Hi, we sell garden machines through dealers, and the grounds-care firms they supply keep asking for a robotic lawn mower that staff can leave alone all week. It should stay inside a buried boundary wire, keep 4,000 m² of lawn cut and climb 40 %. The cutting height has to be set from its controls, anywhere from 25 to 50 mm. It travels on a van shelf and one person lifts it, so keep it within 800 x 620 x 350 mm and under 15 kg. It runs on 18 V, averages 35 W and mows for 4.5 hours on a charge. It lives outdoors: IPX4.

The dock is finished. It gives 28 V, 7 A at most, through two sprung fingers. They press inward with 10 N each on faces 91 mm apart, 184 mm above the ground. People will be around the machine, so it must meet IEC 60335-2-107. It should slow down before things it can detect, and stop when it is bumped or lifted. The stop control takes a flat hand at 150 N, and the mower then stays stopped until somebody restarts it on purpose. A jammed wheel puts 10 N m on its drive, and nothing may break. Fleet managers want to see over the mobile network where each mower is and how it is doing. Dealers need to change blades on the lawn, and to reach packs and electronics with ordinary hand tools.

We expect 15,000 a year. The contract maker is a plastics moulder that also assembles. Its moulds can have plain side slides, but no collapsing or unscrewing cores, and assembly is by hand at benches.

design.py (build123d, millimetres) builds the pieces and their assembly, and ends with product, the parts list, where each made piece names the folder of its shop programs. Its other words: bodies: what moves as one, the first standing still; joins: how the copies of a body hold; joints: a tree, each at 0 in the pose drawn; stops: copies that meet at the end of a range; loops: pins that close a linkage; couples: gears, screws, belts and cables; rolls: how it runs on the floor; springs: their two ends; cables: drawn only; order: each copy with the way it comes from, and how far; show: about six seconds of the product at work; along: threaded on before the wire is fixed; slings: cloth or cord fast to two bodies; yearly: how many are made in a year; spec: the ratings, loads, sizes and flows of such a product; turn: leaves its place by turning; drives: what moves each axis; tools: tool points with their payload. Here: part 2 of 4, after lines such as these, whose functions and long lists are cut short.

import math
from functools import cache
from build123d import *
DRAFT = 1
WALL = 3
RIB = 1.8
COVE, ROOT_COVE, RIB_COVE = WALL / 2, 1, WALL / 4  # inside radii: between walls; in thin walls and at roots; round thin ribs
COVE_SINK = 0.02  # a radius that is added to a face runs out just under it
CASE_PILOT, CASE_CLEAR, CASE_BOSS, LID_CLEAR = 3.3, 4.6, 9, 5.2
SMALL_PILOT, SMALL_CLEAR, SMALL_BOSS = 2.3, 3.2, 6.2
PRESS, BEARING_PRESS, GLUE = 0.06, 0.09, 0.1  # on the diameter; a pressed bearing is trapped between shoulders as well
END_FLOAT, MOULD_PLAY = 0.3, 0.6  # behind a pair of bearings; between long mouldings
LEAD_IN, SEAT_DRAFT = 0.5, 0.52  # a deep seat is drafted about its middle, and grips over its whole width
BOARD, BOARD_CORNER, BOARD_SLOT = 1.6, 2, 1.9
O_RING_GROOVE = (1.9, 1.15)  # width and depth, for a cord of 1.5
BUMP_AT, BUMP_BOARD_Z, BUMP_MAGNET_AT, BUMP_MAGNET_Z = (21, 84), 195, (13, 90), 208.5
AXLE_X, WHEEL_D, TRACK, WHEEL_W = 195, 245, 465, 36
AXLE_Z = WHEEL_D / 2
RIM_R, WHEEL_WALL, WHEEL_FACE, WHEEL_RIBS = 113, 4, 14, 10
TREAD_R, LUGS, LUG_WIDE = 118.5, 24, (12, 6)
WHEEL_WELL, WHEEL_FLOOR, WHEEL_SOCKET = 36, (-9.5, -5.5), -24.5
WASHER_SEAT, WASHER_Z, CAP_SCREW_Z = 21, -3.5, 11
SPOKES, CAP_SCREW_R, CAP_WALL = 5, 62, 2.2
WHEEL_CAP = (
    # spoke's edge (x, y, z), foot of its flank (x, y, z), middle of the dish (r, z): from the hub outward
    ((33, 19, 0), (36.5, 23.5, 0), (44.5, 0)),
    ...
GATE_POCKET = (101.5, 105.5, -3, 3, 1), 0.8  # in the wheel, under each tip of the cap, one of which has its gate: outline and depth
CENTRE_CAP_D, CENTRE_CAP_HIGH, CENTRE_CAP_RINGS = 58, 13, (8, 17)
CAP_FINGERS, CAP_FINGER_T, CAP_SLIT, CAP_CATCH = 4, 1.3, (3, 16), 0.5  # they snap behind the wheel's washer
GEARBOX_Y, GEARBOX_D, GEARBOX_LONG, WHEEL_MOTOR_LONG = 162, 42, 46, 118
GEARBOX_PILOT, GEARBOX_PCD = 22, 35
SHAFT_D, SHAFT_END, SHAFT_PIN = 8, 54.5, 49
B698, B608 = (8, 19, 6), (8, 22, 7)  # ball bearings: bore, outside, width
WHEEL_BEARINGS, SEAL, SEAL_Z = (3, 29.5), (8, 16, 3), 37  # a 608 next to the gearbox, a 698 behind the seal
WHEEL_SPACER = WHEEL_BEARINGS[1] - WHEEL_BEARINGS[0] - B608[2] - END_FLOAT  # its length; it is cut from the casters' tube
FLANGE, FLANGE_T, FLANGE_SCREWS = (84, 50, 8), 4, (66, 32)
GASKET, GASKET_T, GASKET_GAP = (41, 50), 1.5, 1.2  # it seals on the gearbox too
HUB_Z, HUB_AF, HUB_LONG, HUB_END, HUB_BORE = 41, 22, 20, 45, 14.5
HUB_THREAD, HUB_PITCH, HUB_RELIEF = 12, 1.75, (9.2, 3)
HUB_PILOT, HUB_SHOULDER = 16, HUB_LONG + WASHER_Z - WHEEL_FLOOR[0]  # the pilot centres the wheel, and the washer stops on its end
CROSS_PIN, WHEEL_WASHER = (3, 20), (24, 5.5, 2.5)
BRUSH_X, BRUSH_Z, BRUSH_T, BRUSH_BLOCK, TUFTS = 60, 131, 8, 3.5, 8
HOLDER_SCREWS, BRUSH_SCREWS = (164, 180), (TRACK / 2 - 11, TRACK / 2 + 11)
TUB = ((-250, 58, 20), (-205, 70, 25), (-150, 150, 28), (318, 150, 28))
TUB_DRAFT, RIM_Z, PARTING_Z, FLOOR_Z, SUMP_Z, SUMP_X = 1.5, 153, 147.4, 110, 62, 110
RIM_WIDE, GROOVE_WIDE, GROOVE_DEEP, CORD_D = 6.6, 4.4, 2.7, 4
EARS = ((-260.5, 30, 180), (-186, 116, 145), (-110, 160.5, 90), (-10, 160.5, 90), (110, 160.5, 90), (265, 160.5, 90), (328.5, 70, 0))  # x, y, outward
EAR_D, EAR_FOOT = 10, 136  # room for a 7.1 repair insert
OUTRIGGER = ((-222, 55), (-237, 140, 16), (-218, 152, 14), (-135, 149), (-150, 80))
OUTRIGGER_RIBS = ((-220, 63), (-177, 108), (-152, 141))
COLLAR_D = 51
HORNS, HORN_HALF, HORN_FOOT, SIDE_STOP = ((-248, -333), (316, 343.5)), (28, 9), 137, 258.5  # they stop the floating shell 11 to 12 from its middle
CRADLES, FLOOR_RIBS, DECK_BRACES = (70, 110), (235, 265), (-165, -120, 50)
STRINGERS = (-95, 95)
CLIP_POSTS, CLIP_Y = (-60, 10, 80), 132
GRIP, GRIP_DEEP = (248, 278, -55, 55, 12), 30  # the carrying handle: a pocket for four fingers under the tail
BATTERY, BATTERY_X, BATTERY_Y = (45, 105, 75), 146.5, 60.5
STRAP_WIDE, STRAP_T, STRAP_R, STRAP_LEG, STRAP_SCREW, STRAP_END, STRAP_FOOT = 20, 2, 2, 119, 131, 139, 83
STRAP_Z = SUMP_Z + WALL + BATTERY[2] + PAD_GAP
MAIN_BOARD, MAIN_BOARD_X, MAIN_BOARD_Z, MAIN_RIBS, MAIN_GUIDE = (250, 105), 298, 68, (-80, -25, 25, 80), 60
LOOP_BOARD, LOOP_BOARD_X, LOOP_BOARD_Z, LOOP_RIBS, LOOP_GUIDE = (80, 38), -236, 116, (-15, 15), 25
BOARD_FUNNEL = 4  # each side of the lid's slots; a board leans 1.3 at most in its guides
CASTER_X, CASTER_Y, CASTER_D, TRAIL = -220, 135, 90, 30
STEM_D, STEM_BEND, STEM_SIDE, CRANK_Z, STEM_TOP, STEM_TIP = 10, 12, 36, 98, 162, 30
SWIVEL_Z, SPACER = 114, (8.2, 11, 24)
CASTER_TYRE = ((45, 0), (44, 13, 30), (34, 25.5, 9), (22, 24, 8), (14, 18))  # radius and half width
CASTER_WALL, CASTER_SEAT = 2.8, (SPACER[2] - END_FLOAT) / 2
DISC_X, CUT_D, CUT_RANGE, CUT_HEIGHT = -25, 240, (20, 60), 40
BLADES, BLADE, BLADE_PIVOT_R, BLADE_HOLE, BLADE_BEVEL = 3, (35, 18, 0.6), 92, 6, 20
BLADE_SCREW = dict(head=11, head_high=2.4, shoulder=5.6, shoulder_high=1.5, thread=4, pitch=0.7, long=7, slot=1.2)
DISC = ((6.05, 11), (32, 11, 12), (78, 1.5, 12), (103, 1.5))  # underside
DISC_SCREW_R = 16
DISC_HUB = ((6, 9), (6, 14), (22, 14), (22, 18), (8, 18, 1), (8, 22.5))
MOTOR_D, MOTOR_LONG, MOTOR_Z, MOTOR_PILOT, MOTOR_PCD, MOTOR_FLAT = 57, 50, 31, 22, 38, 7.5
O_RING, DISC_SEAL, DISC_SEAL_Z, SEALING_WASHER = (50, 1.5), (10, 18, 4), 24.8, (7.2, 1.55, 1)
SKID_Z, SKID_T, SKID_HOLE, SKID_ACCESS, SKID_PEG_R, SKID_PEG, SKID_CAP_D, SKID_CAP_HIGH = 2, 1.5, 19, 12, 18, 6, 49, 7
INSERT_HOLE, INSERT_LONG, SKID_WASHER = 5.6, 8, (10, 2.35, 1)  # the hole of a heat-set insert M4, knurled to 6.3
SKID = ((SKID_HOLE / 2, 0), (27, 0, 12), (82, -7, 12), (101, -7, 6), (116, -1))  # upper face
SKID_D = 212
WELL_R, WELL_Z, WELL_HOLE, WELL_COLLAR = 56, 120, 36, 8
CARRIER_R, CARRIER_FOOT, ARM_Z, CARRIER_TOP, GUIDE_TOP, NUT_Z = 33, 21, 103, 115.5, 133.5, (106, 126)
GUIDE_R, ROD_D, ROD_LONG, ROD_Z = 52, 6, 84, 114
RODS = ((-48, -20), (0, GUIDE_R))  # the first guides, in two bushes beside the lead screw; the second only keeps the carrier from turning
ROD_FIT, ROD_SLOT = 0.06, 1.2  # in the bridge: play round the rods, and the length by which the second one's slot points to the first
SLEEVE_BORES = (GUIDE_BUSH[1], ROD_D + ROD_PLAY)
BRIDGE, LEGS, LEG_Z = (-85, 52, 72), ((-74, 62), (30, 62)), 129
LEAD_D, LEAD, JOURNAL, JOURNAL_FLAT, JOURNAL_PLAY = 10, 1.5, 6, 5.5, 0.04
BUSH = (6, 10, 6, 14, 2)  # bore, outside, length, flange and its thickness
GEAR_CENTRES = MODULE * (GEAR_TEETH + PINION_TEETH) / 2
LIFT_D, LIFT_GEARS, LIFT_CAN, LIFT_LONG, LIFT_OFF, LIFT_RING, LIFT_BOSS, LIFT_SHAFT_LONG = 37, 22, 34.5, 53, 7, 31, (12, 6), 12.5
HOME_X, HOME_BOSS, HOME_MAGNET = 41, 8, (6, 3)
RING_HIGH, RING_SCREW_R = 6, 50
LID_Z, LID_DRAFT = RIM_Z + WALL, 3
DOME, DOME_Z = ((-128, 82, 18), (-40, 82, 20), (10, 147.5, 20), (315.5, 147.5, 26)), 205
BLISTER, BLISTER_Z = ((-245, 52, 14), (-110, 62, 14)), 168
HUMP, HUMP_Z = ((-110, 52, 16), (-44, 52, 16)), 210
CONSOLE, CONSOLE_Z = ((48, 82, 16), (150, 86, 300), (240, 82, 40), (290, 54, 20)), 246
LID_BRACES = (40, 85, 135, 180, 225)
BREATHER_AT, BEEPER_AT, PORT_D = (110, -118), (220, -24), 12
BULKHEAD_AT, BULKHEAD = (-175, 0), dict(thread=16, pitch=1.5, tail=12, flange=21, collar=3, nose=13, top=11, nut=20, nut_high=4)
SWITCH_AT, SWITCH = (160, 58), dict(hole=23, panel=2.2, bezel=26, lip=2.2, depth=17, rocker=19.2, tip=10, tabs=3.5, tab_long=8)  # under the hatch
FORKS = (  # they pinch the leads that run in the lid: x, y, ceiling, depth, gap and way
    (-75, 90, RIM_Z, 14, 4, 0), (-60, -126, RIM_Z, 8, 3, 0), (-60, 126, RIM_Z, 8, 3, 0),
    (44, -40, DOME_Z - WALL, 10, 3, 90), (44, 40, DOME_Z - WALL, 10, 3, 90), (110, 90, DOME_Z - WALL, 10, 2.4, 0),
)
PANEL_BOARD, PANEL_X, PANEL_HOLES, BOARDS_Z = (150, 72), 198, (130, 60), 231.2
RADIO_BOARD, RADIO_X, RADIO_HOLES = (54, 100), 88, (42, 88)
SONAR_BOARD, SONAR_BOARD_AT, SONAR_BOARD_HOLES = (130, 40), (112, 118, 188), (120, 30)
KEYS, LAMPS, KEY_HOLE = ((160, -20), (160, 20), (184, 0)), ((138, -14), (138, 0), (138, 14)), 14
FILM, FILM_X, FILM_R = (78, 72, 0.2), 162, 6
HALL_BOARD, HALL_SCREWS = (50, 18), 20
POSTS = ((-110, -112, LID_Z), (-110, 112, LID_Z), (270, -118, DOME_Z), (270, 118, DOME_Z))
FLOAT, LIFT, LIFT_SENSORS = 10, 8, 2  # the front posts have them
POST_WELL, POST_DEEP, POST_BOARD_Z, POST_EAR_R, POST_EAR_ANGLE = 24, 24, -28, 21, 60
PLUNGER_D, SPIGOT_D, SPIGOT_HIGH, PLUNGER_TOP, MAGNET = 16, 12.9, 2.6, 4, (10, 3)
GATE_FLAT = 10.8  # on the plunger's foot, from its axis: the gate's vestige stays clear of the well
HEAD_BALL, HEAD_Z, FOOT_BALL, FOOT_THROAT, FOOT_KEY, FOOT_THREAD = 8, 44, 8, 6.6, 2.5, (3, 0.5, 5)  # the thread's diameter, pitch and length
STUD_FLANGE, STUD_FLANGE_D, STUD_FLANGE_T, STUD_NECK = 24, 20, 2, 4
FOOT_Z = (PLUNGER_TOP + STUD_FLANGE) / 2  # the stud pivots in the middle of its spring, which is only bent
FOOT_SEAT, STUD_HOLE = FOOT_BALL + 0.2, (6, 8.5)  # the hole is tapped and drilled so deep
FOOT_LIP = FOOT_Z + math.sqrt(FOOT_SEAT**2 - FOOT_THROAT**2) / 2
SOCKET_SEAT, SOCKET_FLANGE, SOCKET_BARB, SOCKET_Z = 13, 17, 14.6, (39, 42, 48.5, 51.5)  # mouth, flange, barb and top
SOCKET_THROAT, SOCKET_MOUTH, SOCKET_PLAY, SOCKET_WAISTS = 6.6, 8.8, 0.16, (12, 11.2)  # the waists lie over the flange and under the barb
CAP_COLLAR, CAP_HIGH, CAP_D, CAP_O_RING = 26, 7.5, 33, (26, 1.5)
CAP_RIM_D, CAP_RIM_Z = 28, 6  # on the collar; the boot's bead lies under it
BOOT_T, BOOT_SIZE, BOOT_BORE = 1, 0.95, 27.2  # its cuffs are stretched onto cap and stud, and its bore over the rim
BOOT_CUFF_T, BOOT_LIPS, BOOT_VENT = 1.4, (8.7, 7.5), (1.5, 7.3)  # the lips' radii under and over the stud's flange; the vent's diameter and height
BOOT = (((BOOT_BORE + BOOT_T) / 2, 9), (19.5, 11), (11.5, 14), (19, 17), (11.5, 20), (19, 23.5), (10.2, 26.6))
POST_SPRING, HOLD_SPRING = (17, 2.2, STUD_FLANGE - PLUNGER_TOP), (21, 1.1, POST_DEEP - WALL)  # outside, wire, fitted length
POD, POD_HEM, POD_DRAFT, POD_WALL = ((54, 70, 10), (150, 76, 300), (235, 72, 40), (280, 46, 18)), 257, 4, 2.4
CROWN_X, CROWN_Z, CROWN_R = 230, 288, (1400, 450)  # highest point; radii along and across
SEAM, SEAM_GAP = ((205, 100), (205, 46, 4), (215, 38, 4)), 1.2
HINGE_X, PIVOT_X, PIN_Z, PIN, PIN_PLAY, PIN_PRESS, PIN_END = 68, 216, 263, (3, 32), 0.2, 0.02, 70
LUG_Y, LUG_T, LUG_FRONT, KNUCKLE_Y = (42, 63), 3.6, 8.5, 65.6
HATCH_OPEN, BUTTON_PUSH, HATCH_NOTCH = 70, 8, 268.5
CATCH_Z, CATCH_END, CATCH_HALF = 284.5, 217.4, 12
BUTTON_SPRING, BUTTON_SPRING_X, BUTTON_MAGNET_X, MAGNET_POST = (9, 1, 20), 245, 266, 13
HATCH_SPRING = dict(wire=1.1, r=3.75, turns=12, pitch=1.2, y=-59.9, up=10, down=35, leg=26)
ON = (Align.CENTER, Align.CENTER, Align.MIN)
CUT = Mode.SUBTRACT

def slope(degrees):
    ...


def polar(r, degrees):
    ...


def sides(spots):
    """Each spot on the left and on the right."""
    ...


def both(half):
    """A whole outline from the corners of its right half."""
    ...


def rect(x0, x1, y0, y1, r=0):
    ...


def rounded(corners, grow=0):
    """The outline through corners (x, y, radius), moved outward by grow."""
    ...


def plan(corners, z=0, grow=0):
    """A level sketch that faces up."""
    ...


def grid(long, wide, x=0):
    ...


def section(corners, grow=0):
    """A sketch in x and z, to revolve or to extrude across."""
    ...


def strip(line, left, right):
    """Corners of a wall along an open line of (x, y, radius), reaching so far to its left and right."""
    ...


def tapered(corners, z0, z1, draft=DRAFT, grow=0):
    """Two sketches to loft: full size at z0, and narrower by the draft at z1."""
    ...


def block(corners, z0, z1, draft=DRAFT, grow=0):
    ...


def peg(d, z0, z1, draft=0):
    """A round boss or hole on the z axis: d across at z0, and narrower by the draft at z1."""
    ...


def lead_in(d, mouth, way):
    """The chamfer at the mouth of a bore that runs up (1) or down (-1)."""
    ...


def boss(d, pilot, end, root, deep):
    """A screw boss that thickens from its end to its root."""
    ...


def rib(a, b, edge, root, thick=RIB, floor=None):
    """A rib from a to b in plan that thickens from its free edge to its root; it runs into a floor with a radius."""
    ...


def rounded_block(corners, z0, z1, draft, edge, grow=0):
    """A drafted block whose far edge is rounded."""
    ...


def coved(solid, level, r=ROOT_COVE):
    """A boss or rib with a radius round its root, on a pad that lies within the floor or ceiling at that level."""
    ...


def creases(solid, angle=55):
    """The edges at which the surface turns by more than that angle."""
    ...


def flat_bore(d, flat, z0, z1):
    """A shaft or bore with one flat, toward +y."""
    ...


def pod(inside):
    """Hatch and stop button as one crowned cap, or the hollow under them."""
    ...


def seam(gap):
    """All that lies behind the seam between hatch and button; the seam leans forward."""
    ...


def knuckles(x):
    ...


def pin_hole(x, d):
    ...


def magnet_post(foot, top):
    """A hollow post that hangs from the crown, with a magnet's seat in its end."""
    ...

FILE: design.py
def button_foot_z():
    """The end of the post that carries the magnet, and meets the console when the button is down."""
    reach = BUTTON_MAGNET_X + MAGNET_POST / 2 - PIVOT_X
    return PIN_Z + (CONSOLE_Z - PIN_Z + reach * math.sin(math.radians(BUTTON_PUSH))) / math.cos(math.radians(BUTTON_PUSH))


def button_body():
    stop, seat = button_foot_z(), CONSOLE_Z + BUTTON_SPRING[2]
    with BuildPart() as inside:
        add(knuckles(PIVOT_X))
        with Locations((BUTTON_SPRING_X, 0)):
            add(peg(BUTTON_SPRING[0] + 3, seat - 2.5, CROWN_Z, -0.8))
            add(peg(BUTTON_SPRING[0] + 0.5, seat - 2.5, seat), mode=CUT)
            add(peg(BUTTON_SPRING[0] - 1.6, seat, CROWN_Z, 0.8), mode=CUT)
        add(block(rect(SEAM[-1][0] - 2, CATCH_END + 2, -CATCH_HALF - 1, CATCH_HALF + 1), CATCH_Z, CROWN_Z, -DRAFT))
    with BuildPart() as room:
        add(pod(POD_WALL))
        add(inside.part, mode=CUT)
    with BuildPart() as button:
        add(pod(0))
        add(room.part, mode=CUT)
        add(seam(-SEAM_GAP / 2), mode=Mode.INTERSECT)
        with Locations((BUTTON_MAGNET_X, 0)):
            add(magnet_post(stop, CROWN_Z - 2))
        for y in (-sum(LUG_Y) / 2, sum(LUG_Y) / 2):
            add(rib((PIVOT_X - 7, y - 4), (PIVOT_X - 7, y + 4), CONSOLE_Z, CROWN_Z - 5, 2.2))  # feet that stop it at rest
    return button.part


def make_stop_button():
    with BuildPart() as button:
        add(button_body())
        add(pin_hole(PIVOT_X, PIN[0] + PIN_PLAY), mode=CUT)
    return button.part


def hatch_spring_legs():
    """Each leg from the coil to its tip, in x and z about the hinge."""
    s = HATCH_SPRING
    up, down = Vector(*polar(s["r"], 90 + s["up"])), Vector(*polar(s["r"], -90 - s["down"]))
    long = (PIN_Z + down.Y - CONSOLE_Z - s["wire"] / 2) / math.sin(math.radians(s["down"]))
    return (down, down + Vector(*polar(long, -s["down"]))), (up, up + Vector(*polar(s["leg"], s["up"])))


def hatch_spring_long():
    s = HATCH_SPRING
    return s["pitch"] * (s["turns"] + (180 - s["up"] - s["down"]) / 360)


def make_hatch_spring():
    s, long = HATCH_SPRING, hatch_spring_long()
    with BuildPart() as spring:
        half = s["wire"] / 2 + 0.02
        revolve(plan(rect(s["r"] - half, s["r"] + half, -half, long + half)), Axis.Y)
        for (root, tip), y in zip(hatch_spring_legs(), (0, long)):
            with BuildSketch(Plane((root.X, y, root.Y), z_dir=(tip.X - root.X, 0, tip.Y - root.Y))):
                Circle(s["wire"] / 2)
            extrude(amount=(tip - root).length)
    return spring.part


# ---------------------------------------------------------------- chassis
EAR_PLACES = [Location((x, s * y), (0, 0, s * way)) for x, y, way in EARS for s in (-1, 1)]
WHEEL_UNITS = [Location((AXLE_X, s * GEARBOX_Y, AXLE_Z), (-s * 90, 0, 0)) for s in (-1, 1)]
CASTERS = sides([(CASTER_X, CASTER_Y)])
POST_EARS = [polar(s * POST_EAR_R, POST_EAR_ANGLE) for s in (-1, 1)]
HALL_HOLES = [(-HALL_SCREWS, 0), (HALL_SCREWS, 0)]
RING_SCREWS = [polar(RING_SCREW_R, 45 + 90 * k) for k in range(4)]
LID_BOARD_HOLES = grid(*PANEL_HOLES, PANEL_X) + grid(*RADIO_HOLES, RADIO_X)
UPRIGHT_BOARDS = ((MAIN_BOARD_X, MAIN_BOARD, MAIN_BOARD_Z), (LOOP_BOARD_X, LOOP_BOARD, LOOP_BOARD_Z))


def tub_body(inside):
    """The outside of the tub with its stepped floor, the cutter's well and the handle, or the room within."""
    floor, sump, step = FLOOR_Z + inside, SUMP_Z + inside, SUMP_X + inside
    with BuildPart() as body:
        loft(tapered(both(TUB), RIM_Z + inside, SUMP_Z - 5, TUB_DRAFT, inside * (slope(TUB_DRAFT) - 1)), ruled=True)
        extrude(section([(-300, floor), (step - 4, floor, 6 + inside), (step, sump, 12 - inside), (340, sump), (340, 170), (-300, 170)]), 200, both=True, mode=Mode.INTERSECT)
        under = body.faces().filter_by(lambda f: f.normal_at().Z < -0.05)
        fillet([edge for edge in (body.faces() - under).edges() if edge in under.edges()], 8 - inside)
        with Locations((DISC_X, 0)):
            add(peg(2 * (WELL_R + inside), WELL_Z + inside, FLOOR_Z - 1, -3), mode=CUT)
        mouth, *_, roof = body.edges(Select.LAST).filter_by(GeomType.CIRCLE).sort_by(Axis.Z)
        fillet([mouth] if inside else [mouth, roof], COVE)
        add(rounded_block(rect(*GRIP), sump - 1, sump + GRIP_DEEP, TUB_DRAFT, 6, inside), mode=CUT)
        fillet(body.edges(Select.LAST).group_by(Axis.Z)[0], 4 - inside)
    return body.part


def board_slot(x, wide, foot, mouth, funnel):
    """The room for the edges of an upright board, with a funnel at its mouth."""
    way, lean = math.copysign(1, mouth - foot), (abs(mouth - foot) - funnel) * slope(0.5)
    slot = rect(x + (BOARD - BOARD_SLOT) / 2, x + (BOARD + BOARD_SLOT) / 2, -wide / 2 - 0.3, wide / 2 + 0.3)
    return Solid.make_loft([plan(slot, z, grow).outer_wire() for z, grow in ((foot, 0), (mouth - way * funnel, lean), (mouth + way, lean + funnel + 1))], ruled=True)


def board_guides(x, size, foot, ribs, high, root):
    """In the tub: low ribs under the board, and a tall channel at each of its ends."""
    edge = size[0] / 2
    channels = [coved(block(rect(x - 2.4, x + BOARD + 2.4, s * (edge - 3), s * (edge + 2.4)), foot + high, root, -0.5), root + 1) for s in (-1, 1)]
    return [solid.cut(board_slot(x, size[0], foot, top, 1)) for solids, top in ((channels, foot + high), ([rib((x - 6, y), (x + 18, y), foot + 4, root) for y in ribs], foot + 4)) for solid in solids]


def board_catchers(x, size, foot, root):
    """In the lid: a rib over each upper corner of the board, whose funnel finds it."""
    top, y = foot + size[1], size[0] / 2 - 2.5
    mouth = top - 4 - BOARD_FUNNEL
    return [rib((x - 6, s * y), (x + 18, s * y), mouth, root).cut(board_slot(x, size[0], top + MOULD_PLAY, mouth, BOARD_FUNNEL)) for s in (-1, 1)]


@cache
def tub_room():
    floor, sump = FLOOR_Z + WALL, SUMP_Z + WALL
    long, wide = BATTERY[0] / 2 + 0.3, BATTERY[1] / 2 + 0.3
    with BuildPart() as inside:
        with Locations(*[(DISC_X + x, y) for x, y in sides(LEGS)]):
            add(coved(boss(CASE_BOSS + 2, CASE_PILOT, LEG_Z, floor - 1, 14.5), floor))
        with Locations(*[(DISC_X + x, y) for x, y in RING_SCREWS]):
            add(peg(SMALL_BOSS, WELL_Z + 10, WELL_Z + 1, -DRAFT))
        with Locations(*sides([(BATTERY_X, STRAP_SCREW)])):
            add(coved(boss(CASE_BOSS, CASE_PILOT, STRAP_FOOT, sump - 1, 17), sump))
        with Locations(*sides([(BATTERY_X, BATTERY_Y)])):
            add(block(rect(-long - RIB, long + RIB, -wide - RIB, wide + RIB, 4), sump + 14, sump - 1, -0.5).cut(block(rect(-long, long, -wide, wide, 2), sump - 2, sump + 15, -0.5)))
        motors = peg(GEARBOX_D + 0.8, -GEARBOX_Y, GEARBOX_Y).rotate(Axis.X, 90).translate((AXLE_X, 0, AXLE_Z))
        add([rib((AXLE_X - 20, y), (AXLE_X + 20, y), AXLE_Z - 11, sump - 1, floor=sump).cut(motors) for _, y in sides([(0, y) for y in CRADLES])])
        add([rib((x, -150), (x, 150), sump + 12, sump - 1) for x in FLOOR_RIBS])
        add([rib((x, -150), (x, 150), floor + 6, floor - 1) for x in DECK_BRACES])
        add([rib((start, y), (end, y), root + high - 0.5, root - 1) for y in STRINGERS for start, end, root, high in ((-190, SUMP_X - 8, floor, 6), (AXLE_X + 22, 280, sump, 12))])
        add([rib((x - 4, y), (x + 4, y), floor + 22, floor - 1) for x, y in sides([(x, CLIP_Y + way) for x in CLIP_POSTS for way in (-5.5, 5.5)])])
        for upright, *guides in zip(UPRIGHT_BOARDS, (MAIN_RIBS, LOOP_RIBS), (MAIN_GUIDE, LOOP_GUIDE), (sump - 1, floor - 1)):
            add(board_guides(*upright, *guides))
    with BuildPart() as room:
        add(tub_body(WALL))
        for (x, (span, _), foot), high, root in zip(UPRIGHT_BOARDS, (MAIN_GUIDE, LOOP_GUIDE), (sump - 1, floor - 1)):
            add([rib((x + BOARD + 2, y), (x + 18, y), foot + high - 4, root) for y in (-span / 2, span / 2)], mode=CUT)  # they brace the boards' channels
            fillet(room.edges(Select.NEW), RIB_COVE)
        add([rib((MAIN_BOARD_X + BOARD + 1.1, y), (TUB[-1][0] - 2, y), PARTING_Z, sump - 1, 1.2) for y in MAIN_RIBS[1:3]], mode=CUT)  # they back the main board while it is plugged
        fillet(room.edges(Select.NEW), RIB_COVE)
        add(inside.part, mode=CUT)
    return room.part


def make_lower_chassis():
    plate = SWIVEL_Z + 2 * B698[2] + SPACER[2]
    groove = (RIM_WIDE - WALL) / 2
    with BuildPart() as outrigger:
        loft(tapered(OUTRIGGER, PARTING_Z, plate), ruled=True)
        with Locations((CASTER_X, CASTER_Y)):
            add(peg(B698[1] + 5.4, SWIVEL_Z, PARTING_Z + 1, -0.8))
        fillet(outrigger.edges(Select.NEW), COVE)
        add([rib((CASTER_X, CASTER_Y), end, SWIVEL_Z + 6, PARTING_Z + 1, 2.2, PARTING_Z) for end in OUTRIGGER_RIBS])
        loft(tapered(rect(BRUSH_X - 8, BRUSH_X + 8, TUB[-1][1] - 2, HOLDER_SCREWS[1] + 8, 4), PARTING_Z, plate), ruled=True)
        add(rib((BRUSH_X, TUB[-1][1] - 2), (BRUSH_X, HOLDER_SCREWS[1]), BRUSH_Z + 1, PARTING_Z + 1))
        with Locations(*[(BRUSH_X, y) for y in HOLDER_SCREWS]):
            add(coved(peg(CASE_BOSS, BRUSH_Z, PARTING_Z + 1, -DRAFT), PARTING_Z))
            add(peg(CASE_PILOT, BRUSH_Z, BRUSH_Z + 15), mode=CUT)
    with BuildPart() as rim:
        loft([plan(both(TUB), PARTING_Z - 0.6, -1), *tapered(both(TUB), PARTING_Z, RIM_Z, grow=RIM_WIDE)], ruled=True)
        add(block(both(TUB), PARTING_Z, PARTING_Z - WALL, TUB_DRAFT, (PARTING_Z - RIM_Z) * slope(TUB_DRAFT) - COVE_SINK))
        fillet(rim.edges(Select.NEW), COVE)
    with BuildPart() as tub:
        add(tub_body(0))
        with Locations(*WHEEL_UNITS):
            add(peg(COLLAR_D, -GASKET_GAP, -14, -0.8))
        fillet(tub.edges(Select.NEW), COVE)
        with Locations(*WHEEL_UNITS), Locations(*grid(*FLANGE_SCREWS)):
            add(peg(CASE_BOSS, 0, -14, -DRAFT))
        fillet(tub.edges(Select.NEW), COVE)
        add(rim.part)
        add([outrigger.part, outrigger.part.mirror(Plane.XZ)])
        for root, tip in HORNS:
            loft(tapered(both([(root, HORN_HALF[0]), (tip, HORN_HALF[1], 4)]), PARTING_Z, plate), ruled=True)
            add([rib((root, y), (tip + math.copysign(1, root - tip), y), HORN_FOOT, PARTING_Z + 1) for y in (-5, 5)])
        with Locations(*EAR_PLACES):
            add([peg(EAR_D, PARTING_Z, RIM_Z, DRAFT), peg(EAR_D, PARTING_Z, EAR_FOOT, DRAFT), rib((-12.5, 0), (-3, 0), EAR_FOOT + 1, PARTING_Z)])
            add(peg(CASE_PILOT, EAR_FOOT + 2.5, RIM_Z), mode=CUT)
        with Locations(*WHEEL_UNITS):
            with Locations(*grid(*FLANGE_SCREWS)):
                add(peg(CASE_PILOT, 0, -13.5), mode=CUT)
            add(peg(GEARBOX_D + 0.6, -18, 0, -0.8), mode=CUT)
        with Locations((DISC_X, 0)):
            add(coved(peg(2 * (WELL_HOLE + WALL), WELL_Z - WELL_COLLAR, WELL_Z + 1, -0.8), WELL_Z))
            with Locations(*RODS):
                add(peg(ROD_D + 6, ROD_Z - 2.5, WELL_Z + 1, -DRAFT))
                add([peg(ROD_D - PRESS, ROD_Z, WELL_Z + WALL + 1), lead_in(ROD_D, WELL_Z + WALL, -1)], mode=CUT)
            with Locations(*RING_SCREWS):
                add(peg(SMALL_PILOT, WELL_Z, WELL_Z + 8), mode=CUT)
            with Locations((-GUIDE_R, 0, WELL_Z + WALL)):
                add(peg(BUSH[1] + 5, -BUSH[2] - 1.5, -1, -DRAFT))
                add([peg(BUSH[1] - PRESS, 1, BUSH[4] - BUSH[2] - 0.2), peg(JOURNAL + 1, 0, 1 - BUSH[2]), lead_in(BUSH[1], 0, -1)], mode=CUT)
            add(peg(2 * WELL_HOLE, WELL_Z - WELL_COLLAR - 1, WELL_Z + WALL + 1, -0.8), mode=CUT)
        with Locations(*CASTERS):
            add([peg(B698[1] - BEARING_PRESS, SWIVEL_Z, SWIVEL_Z + B698[2]), peg(B698[1] - BEARING_PRESS, plate, plate - B698[2] - END_FLOAT), peg(B698[1] - 2, plate - B698[2], SWIVEL_Z, 0.8)], mode=CUT)
            add([lead_in(B698[1], SWIVEL_Z, 1), lead_in(B698[1], plate, -1)], mode=CUT)
        add(tub_room(), mode=CUT)
        wide, narrow = (block(both(TUB), RIM_Z - GROOVE_DEEP, RIM_Z + 1, -s * DRAFT, groove + s * GROOVE_WIDE / 2) for s in (1, -1))
        add(wide.cut(narrow), mode=CUT)
    return tub.part


def lid_body(inside):
    """The domes of the lid, or the room under them."""
    with BuildPart() as body:
        add(rounded_block(both(DOME), LID_Z - 1 - inside, DOME_Z - inside, LID_DRAFT, 6, -inside))
        for corners, foot, top, edge, cove in ((BLISTER, LID_Z, BLISTER_Z, 6, COVE), (HUMP, DOME_Z - 5, HUMP_Z, 4, ROOT_COVE), (CONSOLE, DOME_Z - 5, CONSOLE_Z, 5, COVE)):
            add(rounded_block(both(corners), foot - 1 - inside, top - inside, LID_DRAFT, edge, -inside))
            fillet(body.edges(Select.NEW).filter_by(lambda e: e.center().Z > LID_Z - inside), cove + inside)
    return body.part


def lug(x, y):
    """It carries a hinge pin; the hatch stops against its front."""
    levels = ((CONSOLE_Z - 1, LUG_FRONT + 0.1, 6, 0.2), (PIN_Z - 7, LUG_FRONT, 5.5, 0.1), (PIN_Z + 1.5, 3.8, 3.8, 0), (PIN_Z + 3.8, 1.8, 1.8, -0.1))
    return Solid.make_loft([rounded(rect(x - front, x + rear, y - LUG_T / 2 - more, y + LUG_T / 2 + more)).translate((0, 0, z)) for z, front, rear, more in levels], ruled=True)


def make_upper_chassis():
    roof, (main, loop) = CONSOLE_Z - WALL, UPRIGHT_BOARDS
    with BuildPart() as lid:
        loft(tapered(both(TUB), RIM_Z, LID_Z, grow=RIM_WIDE), ruled=True)
        with Locations(*EAR_PLACES):
            add(peg(EAR_D, RIM_Z, LID_Z, DRAFT))
            add(peg(LID_CLEAR, RIM_Z, LID_Z), mode=CUT)
        add(lid_body(0))
        fillet(lid.edges(Select.NEW), COVE)
        braces = [rib((x, s * 96), (x, s * 150), DOME_Z - 14, DOME_Z) for x in LID_BRACES for s in (-1, 1)]
        add(lid_body(WALL).cut(*board_catchers(*main, DOME_Z), *braces), mode=CUT)
        add(board_catchers(*loop, BLISTER_Z - 2.5))
        for x, y, ceiling, deep, gap, way in FORKS:
            with Locations(Location((x, y, ceiling), (0, 0, way))):
                add([rib((-4, s * (gap + RIB) / 2), (4, s * (gap + RIB) / 2), -deep, 1) for s in (-1, 1)])
        add(block(both(TUB), RIM_Z, RIM_Z - 3, 3, -WALL - MOULD_PLAY).cut(block(both(TUB), RIM_Z, RIM_Z - 4, -1, -WALL - MOULD_PLAY - 1.6)))
        with Locations(*POSTS[:LIFT_SENSORS]):
            add(rib(*HALL_HOLES, 2 - POST_DEEP, -1))
            with Locations(*HALL_HOLES):
                add(peg(SMALL_BOSS, POST_BOARD_Z, -1, -0.8))
                add(peg(SMALL_PILOT, POST_BOARD_Z, POST_BOARD_Z + 16), mode=CUT)
        with Locations(*POSTS):
            add(peg(POST_WELL + 4.4, -POST_DEEP - 2.2, -1, -0.8))
            with Locations(*POST_EARS):
                add(peg(SMALL_BOSS, -10, -1, -DRAFT))
                add(peg(SMALL_PILOT, 0, -8), mode=CUT)
            add(peg(POST_WELL, -POST_DEEP, 1, -0.8), mode=CUT)
        with Locations(*sides([BUMP_AT])), Locations(*HALL_HOLES):
            add(peg(SMALL_BOSS, BUMP_BOARD_Z, DOME_Z - 1, -DRAFT))
            add(peg(SMALL_PILOT, BUMP_BOARD_Z, DOME_Z - 1.4), mode=CUT)
        with Locations(*LID_BOARD_HOLES):
            add(boss(SMALL_BOSS, SMALL_PILOT, BOARDS_Z + BOARD, roof + 1, 10))
        with Locations(SONAR_BOARD_AT), Locations(*grid(*SONAR_BOARD_HOLES)):
            add(boss(SMALL_BOSS, SMALL_PILOT, 0, DOME_Z - 2 - SONAR_BOARD_AT[2], 13))
        add([lug(x, y) for x, y in sides([(x, y) for x in (HINGE_X, PIVOT_X) for y in LUG_Y])])
        add([pin_hole(x, PIN[0] - PIN_PRESS) for x in (HINGE_X, PIVOT_X)], mode=CUT)
        with Locations((BUTTON_SPRING_X, 0)):
            add(peg(BUTTON_SPRING[0] - 2.4, CONSOLE_Z - 1, CONSOLE_Z + 3, 3).cut(peg(3, CONSOLE_Z, CONSOLE_Z + 4, -3)))
        with Locations(SWITCH_AT):
            add([peg(SWITCH["hole"], CONSOLE_Z + 1, roof), peg(SWITCH["bezel"] + 3, CONSOLE_Z - SWITCH["panel"], roof - 1)], mode=CUT)
        for spots, d, top in ((KEYS, KEY_HOLE, CONSOLE_Z), (LAMPS, 4, CONSOLE_Z), ([BEEPER_AT], PORT_D, CONSOLE_Z), ([BULKHEAD_AT], BULKHEAD["thread"] + 0.2, BLISTER_Z), ([BREATHER_AT], PORT_D, DOME_Z)):
            with Locations(*spots):
                add(peg(d, top + 1, top - WALL - 1), mode=CUT)
    return lid.part


def make_battery_strap():
    top, r = STRAP_Z - STRAP_FOOT, STRAP_R
    half = [(STRAP_LEG, top, r), (STRAP_LEG, 0, r + STRAP_T), (STRAP_END, 0)]
    with BuildPart() as strap:
        with BuildSketch(Plane.YZ):
            add(plan(strip([(-y, *rest) for y, *rest in half[::-1]] + half, STRAP_T, 0)))
        extrude(amount=STRAP_WIDE / 2, both=True)
        with Locations(*sides([(0, STRAP_SCREW)])):
            Hole(CASE_CLEAR / 2)
    return strap.part


def make_panel_film():
    with BuildPart() as film:
        with BuildSketch():
            RectangleRounded(*FILM[:2], FILM_R)
        extrude(amount=FILM[2])
    return film.part


# ---------------------------------------------------------------- shell posts
def make_post_plunger():
    """The foot ball hangs in its top; its collar meets the cap when the shell is lifted; the front ones have a magnet in the foot."""
    foot, r, bore, ball, spigot, throat = -POST_DEEP, PLUNGER_D / 2, (MAGNET[0] + GLUE) / 2, FOOT_SEAT / 2, SPIGOT_D / 2, FOOT_THROAT / 2
    seat, lip = foot + MAGNET[1], FOOT_LIP
    outline = [(ball, FOOT_Z), (bore - 0.4, seat), (bore, seat), (bore, foot), (POST_WELL / 2 - 0.25, foot), (POST_WELL / 2 - 0.25, foot + WALL), (r + 1.15, foot + WALL)]
    outline += [(r + 0.95, -LIFT), (r + 0.05, -LIFT), (r - 0.13, PLUNGER_TOP), (spigot, PLUNGER_TOP), (spigot, PLUNGER_TOP + SPIGOT_HIGH), (ball + 1.4, FOOT_Z - 3), (ball + 1.3, lip + 1.2, 1.5), (throat + 0.8, lip + 1.2), (throat, lip + 0.3), (throat, FOOT_Z)]
    with BuildPart() as plunger:
        revolve(section(outline))
        with Locations((0, 0, FOOT_Z)):
            Sphere(ball, mode=CUT)
        split(bisect_by=Plane((GATE_FLAT, 0, foot), z_dir=(1, 0, slope(DRAFT))), keep=Keep.BOTTOM)
    return plunger.part


def o_ring_groove(ring, face, way):
    """Its section, in a face that looks up (1) or down (-1)."""
    middle, (wide, deep) = sum(ring) / 2, O_RING_GROOVE
    return section(rect(middle - wide / 2, middle + wide / 2, face - way * deep, face))


def make_post_cap():
    """With its O-ring and the boot it keeps the plunger's well dry."""
    collar, rim = CAP_COLLAR / 2, CAP_RIM_D / 2
    with BuildPart() as cap:
        with BuildSketch() as flat:
            Circle(CAP_D / 2)
            SlotCenterToCenter(2 * POST_EAR_R, 9, rotation=POST_EAR_ANGLE)
            fillet(flat.vertices().filter_by(lambda v: Vector(v).length < POST_EAR_R - 3 and abs(v.Y) > 0.1), 3)
        extrude(amount=WALL)
        revolve(section([(0, WALL), (collar, WALL), (collar, CAP_RIM_Z), (rim, CAP_RIM_Z), (rim, CAP_HIGH - 1), (rim - 0.7, CAP_HIGH), (0, CAP_HIGH)]))
        add(peg(CAP_COLLAR - 4, WALL, CAP_HIGH, -DRAFT), mode=CUT)
        revolve(o_ring_groove(CAP_O_RING, 0, -1), mode=CUT)
        Hole(PLUNGER_D / 2 + 0.2)
        with Locations(*POST_EARS):
            Hole(SMALL_CLEAR / 2)
    return cap.part


def post_stud_blank():
    """Its ball lies in the shell's socket, and the bending spring grips the collar under its flange."""
    z, top, flange, spigot, neck = STUD_FLANGE, STUD_FLANGE + STUD_FLANGE_T, STUD_FLANGE_D / 2, SPIGOT_D / 2, STUD_NECK / 2
    foot = STUD_FLANGE - SPIGOT_HIGH
    outline = [(0, foot), (spigot - 0.4, foot), (spigot, foot + 0.4), (spigot, z), (flange, z + 0.1), (flange, top - 0.1), (neck + 1.6, top + 0.1, 0.8), (neck + 1.2, top + 5), (neck, top + 10), (neck, HEAD_Z), (0, HEAD_Z)]
    with BuildPart() as stud:
        revolve(section(outline))
        with Locations((0, 0, HEAD_Z)):
            Sphere(HEAD_BALL / 2)
    return stud.part


def make_post_stud():
    """The foot ball is screwed into it from below."""
    (d, pitch, _), (tapped, drilled), foot = FOOT_THREAD, STUD_HOLE, STUD_FLANGE - SPIGOT_HIGH
    core = (d - pitch) / 2
    with BuildPart() as stud:
        add(post_stud_blank())
        revolve(section([(0, foot), (d / 2, foot), (d / 2, foot + tapped), (core, foot + tapped), (core, foot + drilled - core * slope(31)), (0, foot + drilled)]), mode=CUT)
    return stud.part


def post_ball_outline():
    """The foot ball before its thread is rolled, about its centre; the ball is cut off where its key goes in."""
    (d, pitch, long), r, neck, shoulder = FOOT_THREAD, FOOT_BALL / 2, STUD_NECK / 2, STUD_FLANGE - SPIGOT_HIGH - FOOT_Z
    shank = (d - 0.65 * pitch) / 2
    return [(0, -r / 2), polar(r, -30), polar(r, 15), polar(r, math.degrees(math.acos(neck / r))), (neck, shoulder), (shank, shoulder), (shank, shoulder + long), (0, shoulder + long)]


def make_post_ball():
    """It is too wide for the plunger's throat, and so ties the stud to the plunger."""
    (d, pitch, long), outline = FOOT_THREAD, post_ball_outline()
    end = outline[-1][1]
    with BuildPart() as ball:
        with BuildSketch(Plane.XZ):
            with BuildLine():
                ThreePointArc(*outline[1:4])
                Polyline(*outline[3:], *outline[:2])
            make_face()
        revolve()
        add(peg(d, end - long + pitch, end))
        extrude(plan(hexagon(FOOT_KEY), outline[0][1]), FOOT_KEY, mode=CUT)
    return ball.part


def make_post_boot():
    """A bead holds it under the cap's rim, and two lips round the stud's flange; it breathes through a hole under its lowest fold."""
    low, bead, seat, (under, over), (vent, level) = BOOT[0][0], BOOT_SIZE * CAP_COLLAR / 2, BOOT_SIZE * STUD_FLANGE_D / 2, BOOT_LIPS, BOOT_VENT
    z, top, back = STUD_FLANGE, STUD_FLANGE + STUD_FLANGE_T, seat + BOOT_CUFF_T
    with BuildPart() as boot:
        revolve(section(strip([(low, CAP_RIM_Z), *((r, z, 0.8) for r, z in BOOT[:-1]), BOOT[-1]], BOOT_T / 2, BOOT_T / 2)))
        revolve(section(rect(bead, low + BOOT_T / 2, WALL, CAP_RIM_Z)))
        revolve(section([(over, top), (seat, top), (seat, z), (under, z), (under, z - 0.4), (seat, z - 1.2), (back, z - 1.2), (back, top + BOOT_CUFF_T), (over, top + BOOT_CUFF_T)]))
        with Locations(Location((0, 0, level), (0, 90, 0))):
            add(peg(vent, low - 1, CAP_D), mode=CUT)
    return boot.part

def make_post_socket():
    """The shell's boss lies between its flange and its barb; its waists give throat and barb room to yield."""
    (mouth, flange, barb, top), (low, high) = SOCKET_Z, (d / 2 for d in SOCKET_WAISTS)
    ball, throat, r = (HEAD_BALL + SOCKET_PLAY) / 2, SOCKET_THROAT / 2, (SOCKET_SEAT + PRESS) / 2
    inside = [(0, HEAD_Z), (throat, HEAD_Z - math.sqrt(ball**2 - throat**2)), (SOCKET_MOUTH / 2, mouth)]
    seat = [(SOCKET_FLANGE / 2, mouth), (SOCKET_FLANGE / 2, flange), (low, flange), (low, flange + 1), (r, HEAD_Z), (r, barb - 3), (high, barb)]
    head = [(SOCKET_BARB / 2, barb), (SOCKET_BARB / 2, barb + 0.6), (high, barb + 1.5), (high, top), (0, top)]
    with BuildPart() as socket:
        revolve(section([*inside, *seat, *head]))
        with Locations((0, 0, HEAD_Z)):
            Sphere(ball, mode=CUT)
    return socket.part


def coil(outer, wire, long):
    with BuildPart() as spring:
        add(peg(outer, 0, long))
        Hole(outer / 2 - wire)
    return spring.part


def make_bending_spring():
    return coil(*POST_SPRING)


def make_hold_down_spring():
    return coil(*HOLD_SPRING)


def make_button_spring():
    return coil(*BUTTON_SPRING)


# ---------------------------------------------------------------- drive wheels
def make_wheel_housing():
    """It carries the seal and two output bearings, each pressed to its own shoulder, and holds the gearmotor by its face"""
    end, big, seat = SEAL_Z + SEAL[2], (B608[1] - BEARING_PRESS) / 2, (B698[1] - BEARING_PRESS) / 2
    (first, second), pilot, lip = WHEEL_BEARINGS, GEARBOX_PILOT / 2 + 0.05, (SEAL[1] - PRESS) / 2
    inner, outer = first + B608[2], second + B698[2]
    press = lambda r, start, stop: [(r + way * (stop - start) / 2 * slope(SEAT_DRAFT), z) for way, z in ((1, start), (-1, stop))]
    bore = [(0, 0), (pilot + LEAD_IN, 0), (pilot + 0.03, LEAD_IN), (pilot, first - 0.8), *press(big, first, inner), (seat + 0.5, inner), (seat + 0.25, second - 1), *press(seat, second, outer)]
    bore += [(lip - 0.04, outer), (lip + 0.02, end - LEAD_IN), (lip + LEAD_IN, end), (0, end)]
    wide, high, r = FLANGE
    with BuildPart() as housing:
        loft(tapered(rect(-wide / 2, wide / 2, -high / 2, high / 2, r), 0, FLANGE_T), ruled=True)
        add(peg(B608[1] + 5.4, FLANGE_T, end, DRAFT))
        for reach, way in ((wide / 2 - 3, 0), (high / 2 - 1.5, 90)):
            add(Solid.make_loft([rounded(rect(-x, x, -t, t)).translate((0, 0, z)) for x, t, z in ((reach, 1.4, FLANGE_T), (seat + 2, 1, end - 5))]).rotate(Axis.Z, way))
        revolve(section(bore), mode=CUT)
        with Locations(*grid(*FLANGE_SCREWS)):
            Hole(CASE_CLEAR / 2)
        with PolarLocations(GEARBOX_PCD / 2, 4, 45):
            Hole(2.2)
    return housing.part


def make_wheel_spacer():
    """It lies between the inner rings, and keeps the outer bearing in its seat"""
    return coil(SPACER[1], (SPACER[1] - SPACER[0]) / 2, WHEEL_SPACER)


def make_wheel_gasket():
    return coil(GASKET[1], (GASKET[1] - GASKET[0]) / 2, GASKET_T)


def make_wheel_hub():
    relief, wide = HUB_RELIEF
    r, corner = HUB_THREAD / 2, HUB_AF / 2 + 2
    outline = [(SHAFT_D / 2 + 0.5, 0), (HUB_AF / 2, 0), (corner, 1), (corner, HUB_LONG - 1), (HUB_AF / 2, HUB_LONG), (HUB_PILOT / 2, HUB_LONG), (HUB_PILOT / 2, HUB_SHOULDER - 0.3), (HUB_PILOT / 2 - 0.3, HUB_SHOULDER)]
    outline += [(relief / 2, HUB_SHOULDER), (relief / 2, HUB_SHOULDER + wide), (r, HUB_SHOULDER + wide), (r, HUB_END - 1), (r - 1, HUB_END)]
    outline += [(0, HUB_END), (0, HUB_BORE + SHAFT_D / 2 * slope(31)), (SHAFT_D / 2, HUB_BORE), (SHAFT_D / 2, 0.5)]
    with BuildPart() as hub:
        revolve(section(outline))
        with BuildSketch():
            RegularPolygon(HUB_AF / 2, 6, major_radius=False)
        extrude(amount=HUB_END, mode=Mode.INTERSECT)
        with Locations(Location((0, 0, SHAFT_PIN - HUB_Z), (90, 0, 0))):
            Cylinder(CROSS_PIN[0] / 2, 2 * HUB_AF, mode=CUT)
    return hub.part


def hexagon(af):
    return [polar(af / math.sqrt(3), 60 * k) for k in range(6)]


def make_wheel():
    """Open toward the chassis, where it has its ribs; z points outward."""
    half, web, well, (under, floor) = WHEEL_W / 2, WHEEL_FACE - WHEEL_WALL, WHEEL_WELL / 2, WHEEL_FLOOR
    inner = RIM_R - WHEEL_WALL
    outline = [(HUB_PILOT / 2 + 0.05, under + LEAD_IN), (HUB_PILOT / 2 + LEAD_IN, under), (well + 2.6, under), (well + 2.9, web, 1.5), (inner - 0.2, web, 1.5), (inner + 0.2, -half), (RIM_R + 0.2, -half), (RIM_R - 0.2, half), (inner, half)]
    outline += [(inner - 0.3, WHEEL_FACE, 1), (well, WHEEL_FACE), (well - 0.3, floor, 1), (WASHER_SEAT / 2 + 0.1, floor), (WASHER_SEAT / 2, WASHER_Z), (HUB_PILOT / 2 + 0.05, WASHER_Z)]
    with BuildPart() as wheel:
        revolve(section(outline))
        add(block(hexagon(HUB_AF), WHEEL_SOCKET, under, -0.6, 3.4).cut(block(hexagon(HUB_AF + 0.06), under, WHEEL_SOCKET - 1, -0.5)))
        with PolarLocations(0, WHEEL_RIBS, 180 / WHEEL_RIBS):
            add(rib((well + 1.5, 0), (inner + 1.5, 0), under + 0.5, web + 1, 2))
        with PolarLocations(CAP_SCREW_R, SPOKES):
            Hole(SMALL_CLEAR / 2)
            add(peg(SMALL_BOSS, CAP_SCREW_Z, web - 1, -DRAFT), mode=CUT)
        with PolarLocations(0, SPOKES, 180 / SPOKES):
            add(block(rect(*GATE_POCKET[0]), WHEEL_FACE, WHEEL_FACE - GATE_POCKET[1], 10), mode=CUT)
    return wheel.part


def make_tread():
    """Two staggered rows of lugs, widest in the middle, where the mould parts."""
    half, tip = WHEEL_W / 2, WHEEL_D / 2
    with BuildPart() as lug:
        loft([plan(rect(TREAD_R - 2, tip + 1, -wide / 2, wide / 2), z) for wide, z in zip(LUG_WIDE, (0, half))], ruled=True)
        revolve(section([(0, 0), (tip, 0), (tip - 0.5, half - 2.5), (TREAD_R - 1, half), (0, half)]), mode=Mode.INTERSECT)
    with BuildPart() as tread:
        revolve(section([(RIM_R + 0.2, -half), (TREAD_R - 0.5, -half), (TREAD_R, 0), (TREAD_R - 0.5, half), (RIM_R - 0.2, half)]))
        add([lug.part.rotate(Axis.X, 180 * (k % 2)).rotate(Axis.Z, 180 * k / LUGS) for k in range(2 * LUGS)])
    return tread.part


def facets(inside):
    """The faceted star of the wheel cap, or its hollow."""
    moves = ((1, -0.5), (0.9, -1.05), (0, -1.1), (0, -1.1), (-1.1, -1.05), (-1.4, -0.5))
    wires = []
    for (edge, foot, (r, z)), (out, up) in zip(WHEEL_CAP, moves):
        sector = [Vector(foot[0], -foot[1], foot[2]), Vector(edge[0], -edge[1], edge[2]), Vector(edge), Vector(foot), Vector(*polar(r, 180 / SPOKES), z)]
        sector = [p + Vector(p.X, p.Y).normalized() * (out * inside) + Vector(0, 0, up * inside) for p in sector]
        wires.append(Wire.make_polygon([p.rotate(Axis.Z, 360 * k / SPOKES) for k in range(SPOKES) for p in sector]))
    faces = [face for pair in zip(wires, wires[1:]) for face in Shell.make_loft(pair, ruled=True).faces()]
    return Solid(Shell([*faces, Face(wires[-1], [wires[0]])])).fix()


def make_wheel_cap():
    with BuildPart() as room:
        add(facets(CAP_WALL))
        fillet(creases(room.part).filter_by(lambda e: e.center().Z > 0), ROOT_COVE)
        with PolarLocations(CAP_SCREW_R, SPOKES):
            add(boss(SMALL_BOSS, SMALL_PILOT, 0, 15, 9.5), mode=CUT)
    with BuildPart() as cap:
        add(facets(0))
        add(room.part, mode=CUT)
    return cap.part


def make_centre_cap():
    r, high, (dot, ring) = CENTRE_CAP_D / 2, CENTRE_CAP_HIGH, CENTRE_CAP_RINGS
    bore, catch, tip = WHEEL_WASHER[0] / 2 + 0.1, WASHER_Z - WHEEL_FACE, WHEEL_FLOOR[1] - WHEEL_FACE + 0.3
    crest = WHEEL_WASHER[0] / 2 - CAP_CATCH
    face = [(0, high), (dot, high), (dot + 0.8, high - 0.8), (ring - 0.8, high - 0.8), (ring, high), (r - 1.5, high, 3), (r, 0)]
    back = [(r - 2, 0), (r - 3.1, high - 2.2, 1), (bore + CAP_FINGER_T + 0.45, high - 2.2), (bore + CAP_FINGER_T, tip)]
    fingers = [(bore + 0.2, tip), (crest, catch - 0.5), (crest, catch - 0.25), (bore, catch + 0.05), (bore - 0.45, high - 2.6), (0, high - 2.6)]
    wide, long = CAP_SLIT
    with BuildPart() as cap:
        revolve(section(face + back + fingers))
        with PolarLocations(bore, CAP_FINGERS):
            add(block(rect(-3, 3, -wide / 2, wide / 2), tip - 1, tip + long), mode=CUT)
    return cap.part


def make_brush_holder():
    """A channel that reaches from the tub to the front of the wheel, and stops the shell sideways; it opens downward"""
    arm = rect(-8, 8, HOLDER_SCREWS[0] - 8, SIDE_STOP, 3)
    with BuildPart() as holder:
        loft(tapered(arm, -BRUSH_T, 0), ruled=True)
        loft(tapered(arm, -BRUSH_T - 1, -WALL, grow=-2.2), ruled=True, mode=CUT)
        with Locations(*[(0, y) for y in BRUSH_SCREWS]):
            add(peg(SMALL_BOSS, -BRUSH_T, -1, -DRAFT))
            Hole(SMALL_PILOT / 2)
        with Locations(*[(0, y) for y in HOLDER_SCREWS]):
            Hole(CASE_CLEAR / 2)
    return holder.part


# ---------------------------------------------------------------- casters
def stem_path():
    return (0, 0, STEM_TOP), (0, 0, CRANK_Z), (0, STEM_SIDE, CRANK_Z), (TRAIL, STEM_SIDE, CASTER_D / 2), (TRAIL, -STEM_TIP, CASTER_D / 2)


def make_caster_stem():
    path, shoulder = stem_path(), CASTER_TYRE[-1][1]
    with BuildPart() as stem:
        with BuildLine():
            FilletPolyline((0, 0, SWIVEL_Z), *path[1:-1], (TRAIL, shoulder, CASTER_D / 2), radius=STEM_BEND)
        with BuildSketch(Plane.XY.offset(SWIVEL_Z)):
            Circle(STEM_D / 2)
        sweep()
        add(peg(B698[0], SWIVEL_Z, STEM_TOP))
        with Locations(Location((TRAIL, 0, CASTER_D / 2), (90, 0, 0))):
            add(peg(B698[0], -shoulder, STEM_TIP))
    return stem.part


def make_caster_wheel_half():
    """Two are welded face to face; the lips of one lie between those of the other."""
    top, seat, inner = CASTER_TYRE[-1][1], (B698[1] - BEARING_PRESS) / 2, CASTER_D / 2 - CASTER_WALL
    bore = [(0, 0), (seat - 0.8, 0), (seat - 1, CASTER_SEAT), (seat, CASTER_SEAT), (seat, top - LEAD_IN), (seat + LEAD_IN, top), (0, top)]
    with BuildPart() as room:
        revolve(section([(5, -5), (CASTER_D / 2 + 0.4, -5), *CASTER_TYRE[1:], (5, top)], -CASTER_WALL))
        add(peg(B698[1] + 4.4, -3, top + 5, -DRAFT), mode=CUT)
        with PolarLocations(0, 4, 45):
            add(rib((seat, 0), (CASTER_D / 2, 0), 3, top + 8, 1.4), mode=CUT)
    with BuildPart() as half:
        revolve(section([(0, 0), *CASTER_TYRE, (0, top)]))
        add(room.part, mode=CUT)
        revolve(section(bore), mode=CUT)
        lip = section([(inner - 1.5, -2), (inner - 0.3, -2), (inner - 0.2, 0.05), (inner + 0.5, 0.05), (inner - 1, 15), (inner - 1.8, 15)])
        for start in (10, 190):
            revolve(lip.rotate(Axis.Z, start), revolution_arc=70)
    return half.part


def make_caster_spacer():
    return coil(SPACER[1], (SPACER[1] - SPACER[0]) / 2, SPACER[2])


# ---------------------------------------------------------------- cutter
def make_cutting_disc():
    rim, low = DISC[-1]
    top, middle = low + WALL, DISC[0][1]
    with BuildPart() as disc:
        revolve(section(strip(DISC, WALL, 0)))
        revolve(section(rect(rim - 2.2, rim, top, top + 3)))
        brace = extrude(section([(62, top + 2.9), (80, top - 1), (rim - 1, top - 1), (rim - 1, top + 2.9)]), 1, both=True, mode=Mode.PRIVATE)
        with PolarLocations(0, 2 * BLADES):
            add(brace)
        with PolarLocations(BLADE_PIVOT_R, BLADES):
            add(peg(INSERT_HOLE + 7, top - 1, low + INSERT_LONG + 3.5, DRAFT))
            add([peg(INSERT_HOLE, low, low + INSERT_LONG + 1), lead_in(INSERT_HOLE, low, 1)], mode=CUT)
        with PolarLocations(DISC_SCREW_R, 3, 60):
            add([peg(4.4, middle, middle + WALL), peg(9, middle, middle + 2.4, 45)], mode=CUT)
    return disc.part


def disc_hub_blank():
    """The hub as it is pressed."""
    low, high = DISC_HUB[0][1], DISC_HUB[-1][1]
    with BuildPart() as blank:
        revolve(section([(0, low), *DISC_HUB, (0, high)]))
        add(flat_bore(SHAFT_D + JOURNAL_PLAY, MOTOR_FLAT + JOURNAL_PLAY, low, high), mode=CUT)
    return blank.part


def make_disc_hub():
    with BuildPart() as hub:
        add(disc_hub_blank())
        with PolarLocations(DISC_SCREW_R, 3, 60):
            Hole(2)
    return hub.part


def make_blade():
    """It hangs on its hole, and both long edges cut."""
    long, wide, thick = BLADE
    bevel = thick / slope(BLADE_BEVEL)
    with BuildPart() as blade:
        with BuildSketch(Plane.YZ.offset(CUT_D / 2 - BLADE_PIVOT_R)):
            Polygon((-wide / 2, 0), (wide / 2, 0), (wide / 2 - bevel, thick), (bevel - wide / 2, thick), align=None)
        extrude(amount=-long)
        Hole(BLADE_HOLE / 2)
    return blade.part


def blade_screw_outline():
    """The screw before its thread is rolled."""
    s = BLADE_SCREW
    top, end, shank = s["shoulder_high"], s["shoulder_high"] + s["long"], s["thread"] - 0.65 * s["pitch"]
    return [(0, -s["head_high"]), (s["head"] / 2 - 1.5, -s["head_high"]), (s["head"] / 2, -1), (s["head"] / 2, 0), (s["shoulder"] / 2, 0), (s["shoulder"] / 2, top), (shank / 2, top), (shank / 2, end), (0, end)]


def make_blade_screw():
    s = BLADE_SCREW
    with BuildPart() as screw:
        revolve(section(blade_screw_outline()))
        add(peg(s["thread"], s["shoulder_high"] + s["pitch"], s["shoulder_high"] + s["long"]))
        with Locations((0, 0, -s["head_high"])):
            Box(2 * s["head"], s["slot"], s["slot"], align=ON, mode=CUT)
    return screw.part


def make_skid_housing():
    """It holds the bearing's outer ring; its pegs locate the plate."""
    seat, top = (B608[1] - BEARING_PRESS) / 2, SKID_Z + B608[2]
    outline = [(seat, SKID_Z + LEAD_IN), (seat + LEAD_IN, SKID_Z), (SKID_CAP_D / 2, SKID_Z), (SKID_CAP_D / 2, SKID_Z + 2), (seat + 2.4, SKID_Z + 2), (seat + 2.3, top + 1.2), (seat - 1.5, top + 1.2), (seat - 1.5, top), (seat, top)]
    with BuildPart() as housing:
        revolve(section(outline))
        with PolarLocations(SKID_PEG_R, 3, 60):
            add([peg(SKID_PEG - 0.2, SKID_Z, SKID_Z - SKID_T + 0.1), peg(SMALL_BOSS + 0.3, SKID_Z + 1, top, DRAFT)])
            Hole(SMALL_PILOT / 2)
    return housing.part


def make_skid_plate():
    with BuildPart() as plate:
        revolve(section(strip(SKID, 0, SKID_T)))
        Cylinder(SKID_D / 2, 40, mode=Mode.INTERSECT)
        with PolarLocations(SKID_PEG_R, 3, 60):
            Hole(SKID_PEG / 2)
        with PolarLocations(BLADE_PIVOT_R, BLADES, 60):
            Hole(SKID_ACCESS / 2)
    return plate.part


def make_skid_cap():
    r, low = SKID_CAP_D / 2, -SKID_CAP_HIGH
    with BuildPart() as cap:
        revolve(section([(0, low), (r - 0.4, low, 2.5), (r, 0), (r - 2, 0), (r - 2.3, low + 2, 0.8), (0, low + 2)]))
        with PolarLocations(SKID_PEG_R, 3, 60):
            add(peg(9.4, 0, low + 1, -DRAFT))
            add([peg(6, -2, low, -DRAFT), peg(SMALL_CLEAR, 0, -2)], mode=CUT)
    return cap.part


# ---------------------------------------------------------------- cutting height
LIFT_PLACE = Location((-GUIDE_R, GEAR_CENTRES), (0, 0, 180))
LIFT_HOLES = [(x, y - LIFT_OFF) for x, y in (polar(LIFT_RING / 2, 30 + 60 * k) for k in range(6))]


def make_motor_carrier():
    """A cup for the disc motor with the shaft's seal in its floor; the nut, two sleeves and the home magnet stand on its arms."""
    plate, inner, pilot, seal = CARRIER_TOP - WALL, CARRIER_R - 2.5, MOTOR_PILOT / 2 + 0.05, (DISC_SEAL[1] - BEARING_PRESS) / 2
    lean, foot, step = (plate - CARRIER_FOOT) * slope(0.8), DISC_SEAL_Z - 1.2, MOTOR_Z - 2.2
    cup = [(pilot, step), (seal + LEAD_IN, step), (seal, step - LEAD_IN), (seal, DISC_SEAL_Z), (seal - 1.5, DISC_SEAL_Z), (seal - 1.5, foot), (seal + 3.2, foot), (seal + 3.4, MOTOR_Z - WALL, COVE)]
    cup += [(inner - 0.1, MOTOR_Z - WALL, COVE), (inner, CARRIER_FOOT), (CARRIER_R, CARRIER_FOOT), (CARRIER_R + lean, plate), (CARRIER_R + lean - 0.05, CARRIER_TOP)]
    cup += [(inner + lean, CARRIER_TOP), (inner + 0.1, MOTOR_Z, 1.5), (pilot + LEAD_IN, MOTOR_Z), (pilot, MOTOR_Z - LEAD_IN)]
    nut, guide, start = (-GUIDE_R, 0), RODS[0], CARRIER_R + 0.5
    with BuildPart() as arms:
        with BuildSketch(Plane.XY.offset(plate - WALL)):
            add(plan(rect(-GUIDE_R - 10, 0, guide[1] - 9, 10, 10)))
            SlotCenterPoint((HOME_X / 2, 0), (HOME_X, 0), 20)
            SlotCenterPoint((0, GUIDE_R / 2), RODS[1], 20)
            Circle(CARRIER_R, mode=CUT)
        extrude(amount=2 * WALL)
        root = CARRIER_R + lean - 0.06
        revolve(section([(root, ARM_Z), (root, plate, COVE), (2 * GUIDE_R, plate), (2 * GUIDE_R, ARM_Z)]), mode=CUT)
    with BuildPart() as carrier:
        revolve(section(cup))
        revolve(o_ring_groove(O_RING, MOTOR_Z, 1), mode=CUT)
        add(arms.part)
        for spot, d, ends, draft in (*((rod, bore + 5.6, (ARM_Z, GUIDE_TOP), 0.8) for rod, bore in zip(RODS, SLEEVE_BORES)), (nut, LEAD_D + 6.4, NUT_Z, DRAFT)):
            with Locations(spot):
                add([peg(d, plate + 1, end, draft) for end in ends])
            fillet(carrier.edges(Select.NEW).filter_by(GeomType.CIRCLE), ROOT_COVE)
        for a, b in (*(((x * start / GUIDE_R, y * start / GUIDE_R), (x, y)) for x, y in RODS), *(((-start, y), (-GUIDE_R, y)) for y in (-5, 5)), (nut, guide)):
            add(rib(a, b, NUT_Z[0] + 0.5, plate + 1, 2.2, plate))
        for spot, bore in zip((*RODS, nut), (*SLEEVE_BORES, LEAD_D)):
            with Locations(spot):
                Hole(bore / 2)
        with Locations((HOME_X, 0)):
            add(peg(HOME_MAGNET[0] + 4, plate + 1, plate - 2, DRAFT))
            add(peg(HOME_MAGNET[0] + GLUE, CARRIER_TOP, CARRIER_TOP - HOME_MAGNET[1]), mode=CUT)
        with PolarLocations(MOTOR_PCD / 2, 4, 45):
            Hole(2.2)
    return carrier.part


def rod_slot(wide, z):
    """A level sketch about the second rod: a slot that points to the first, and so takes up the scatter of their distance."""
    (x0, y0), (x1, y1) = RODS
    with BuildSketch(Plane.XY.offset(z), mode=Mode.PRIVATE) as slot:
        with Locations((x1, y1)):
            SlotCenterToCenter(ROD_SLOT, wide, rotation=math.degrees(math.atan2(y1 - y0, x1 - x0)))
    return slot.sketch
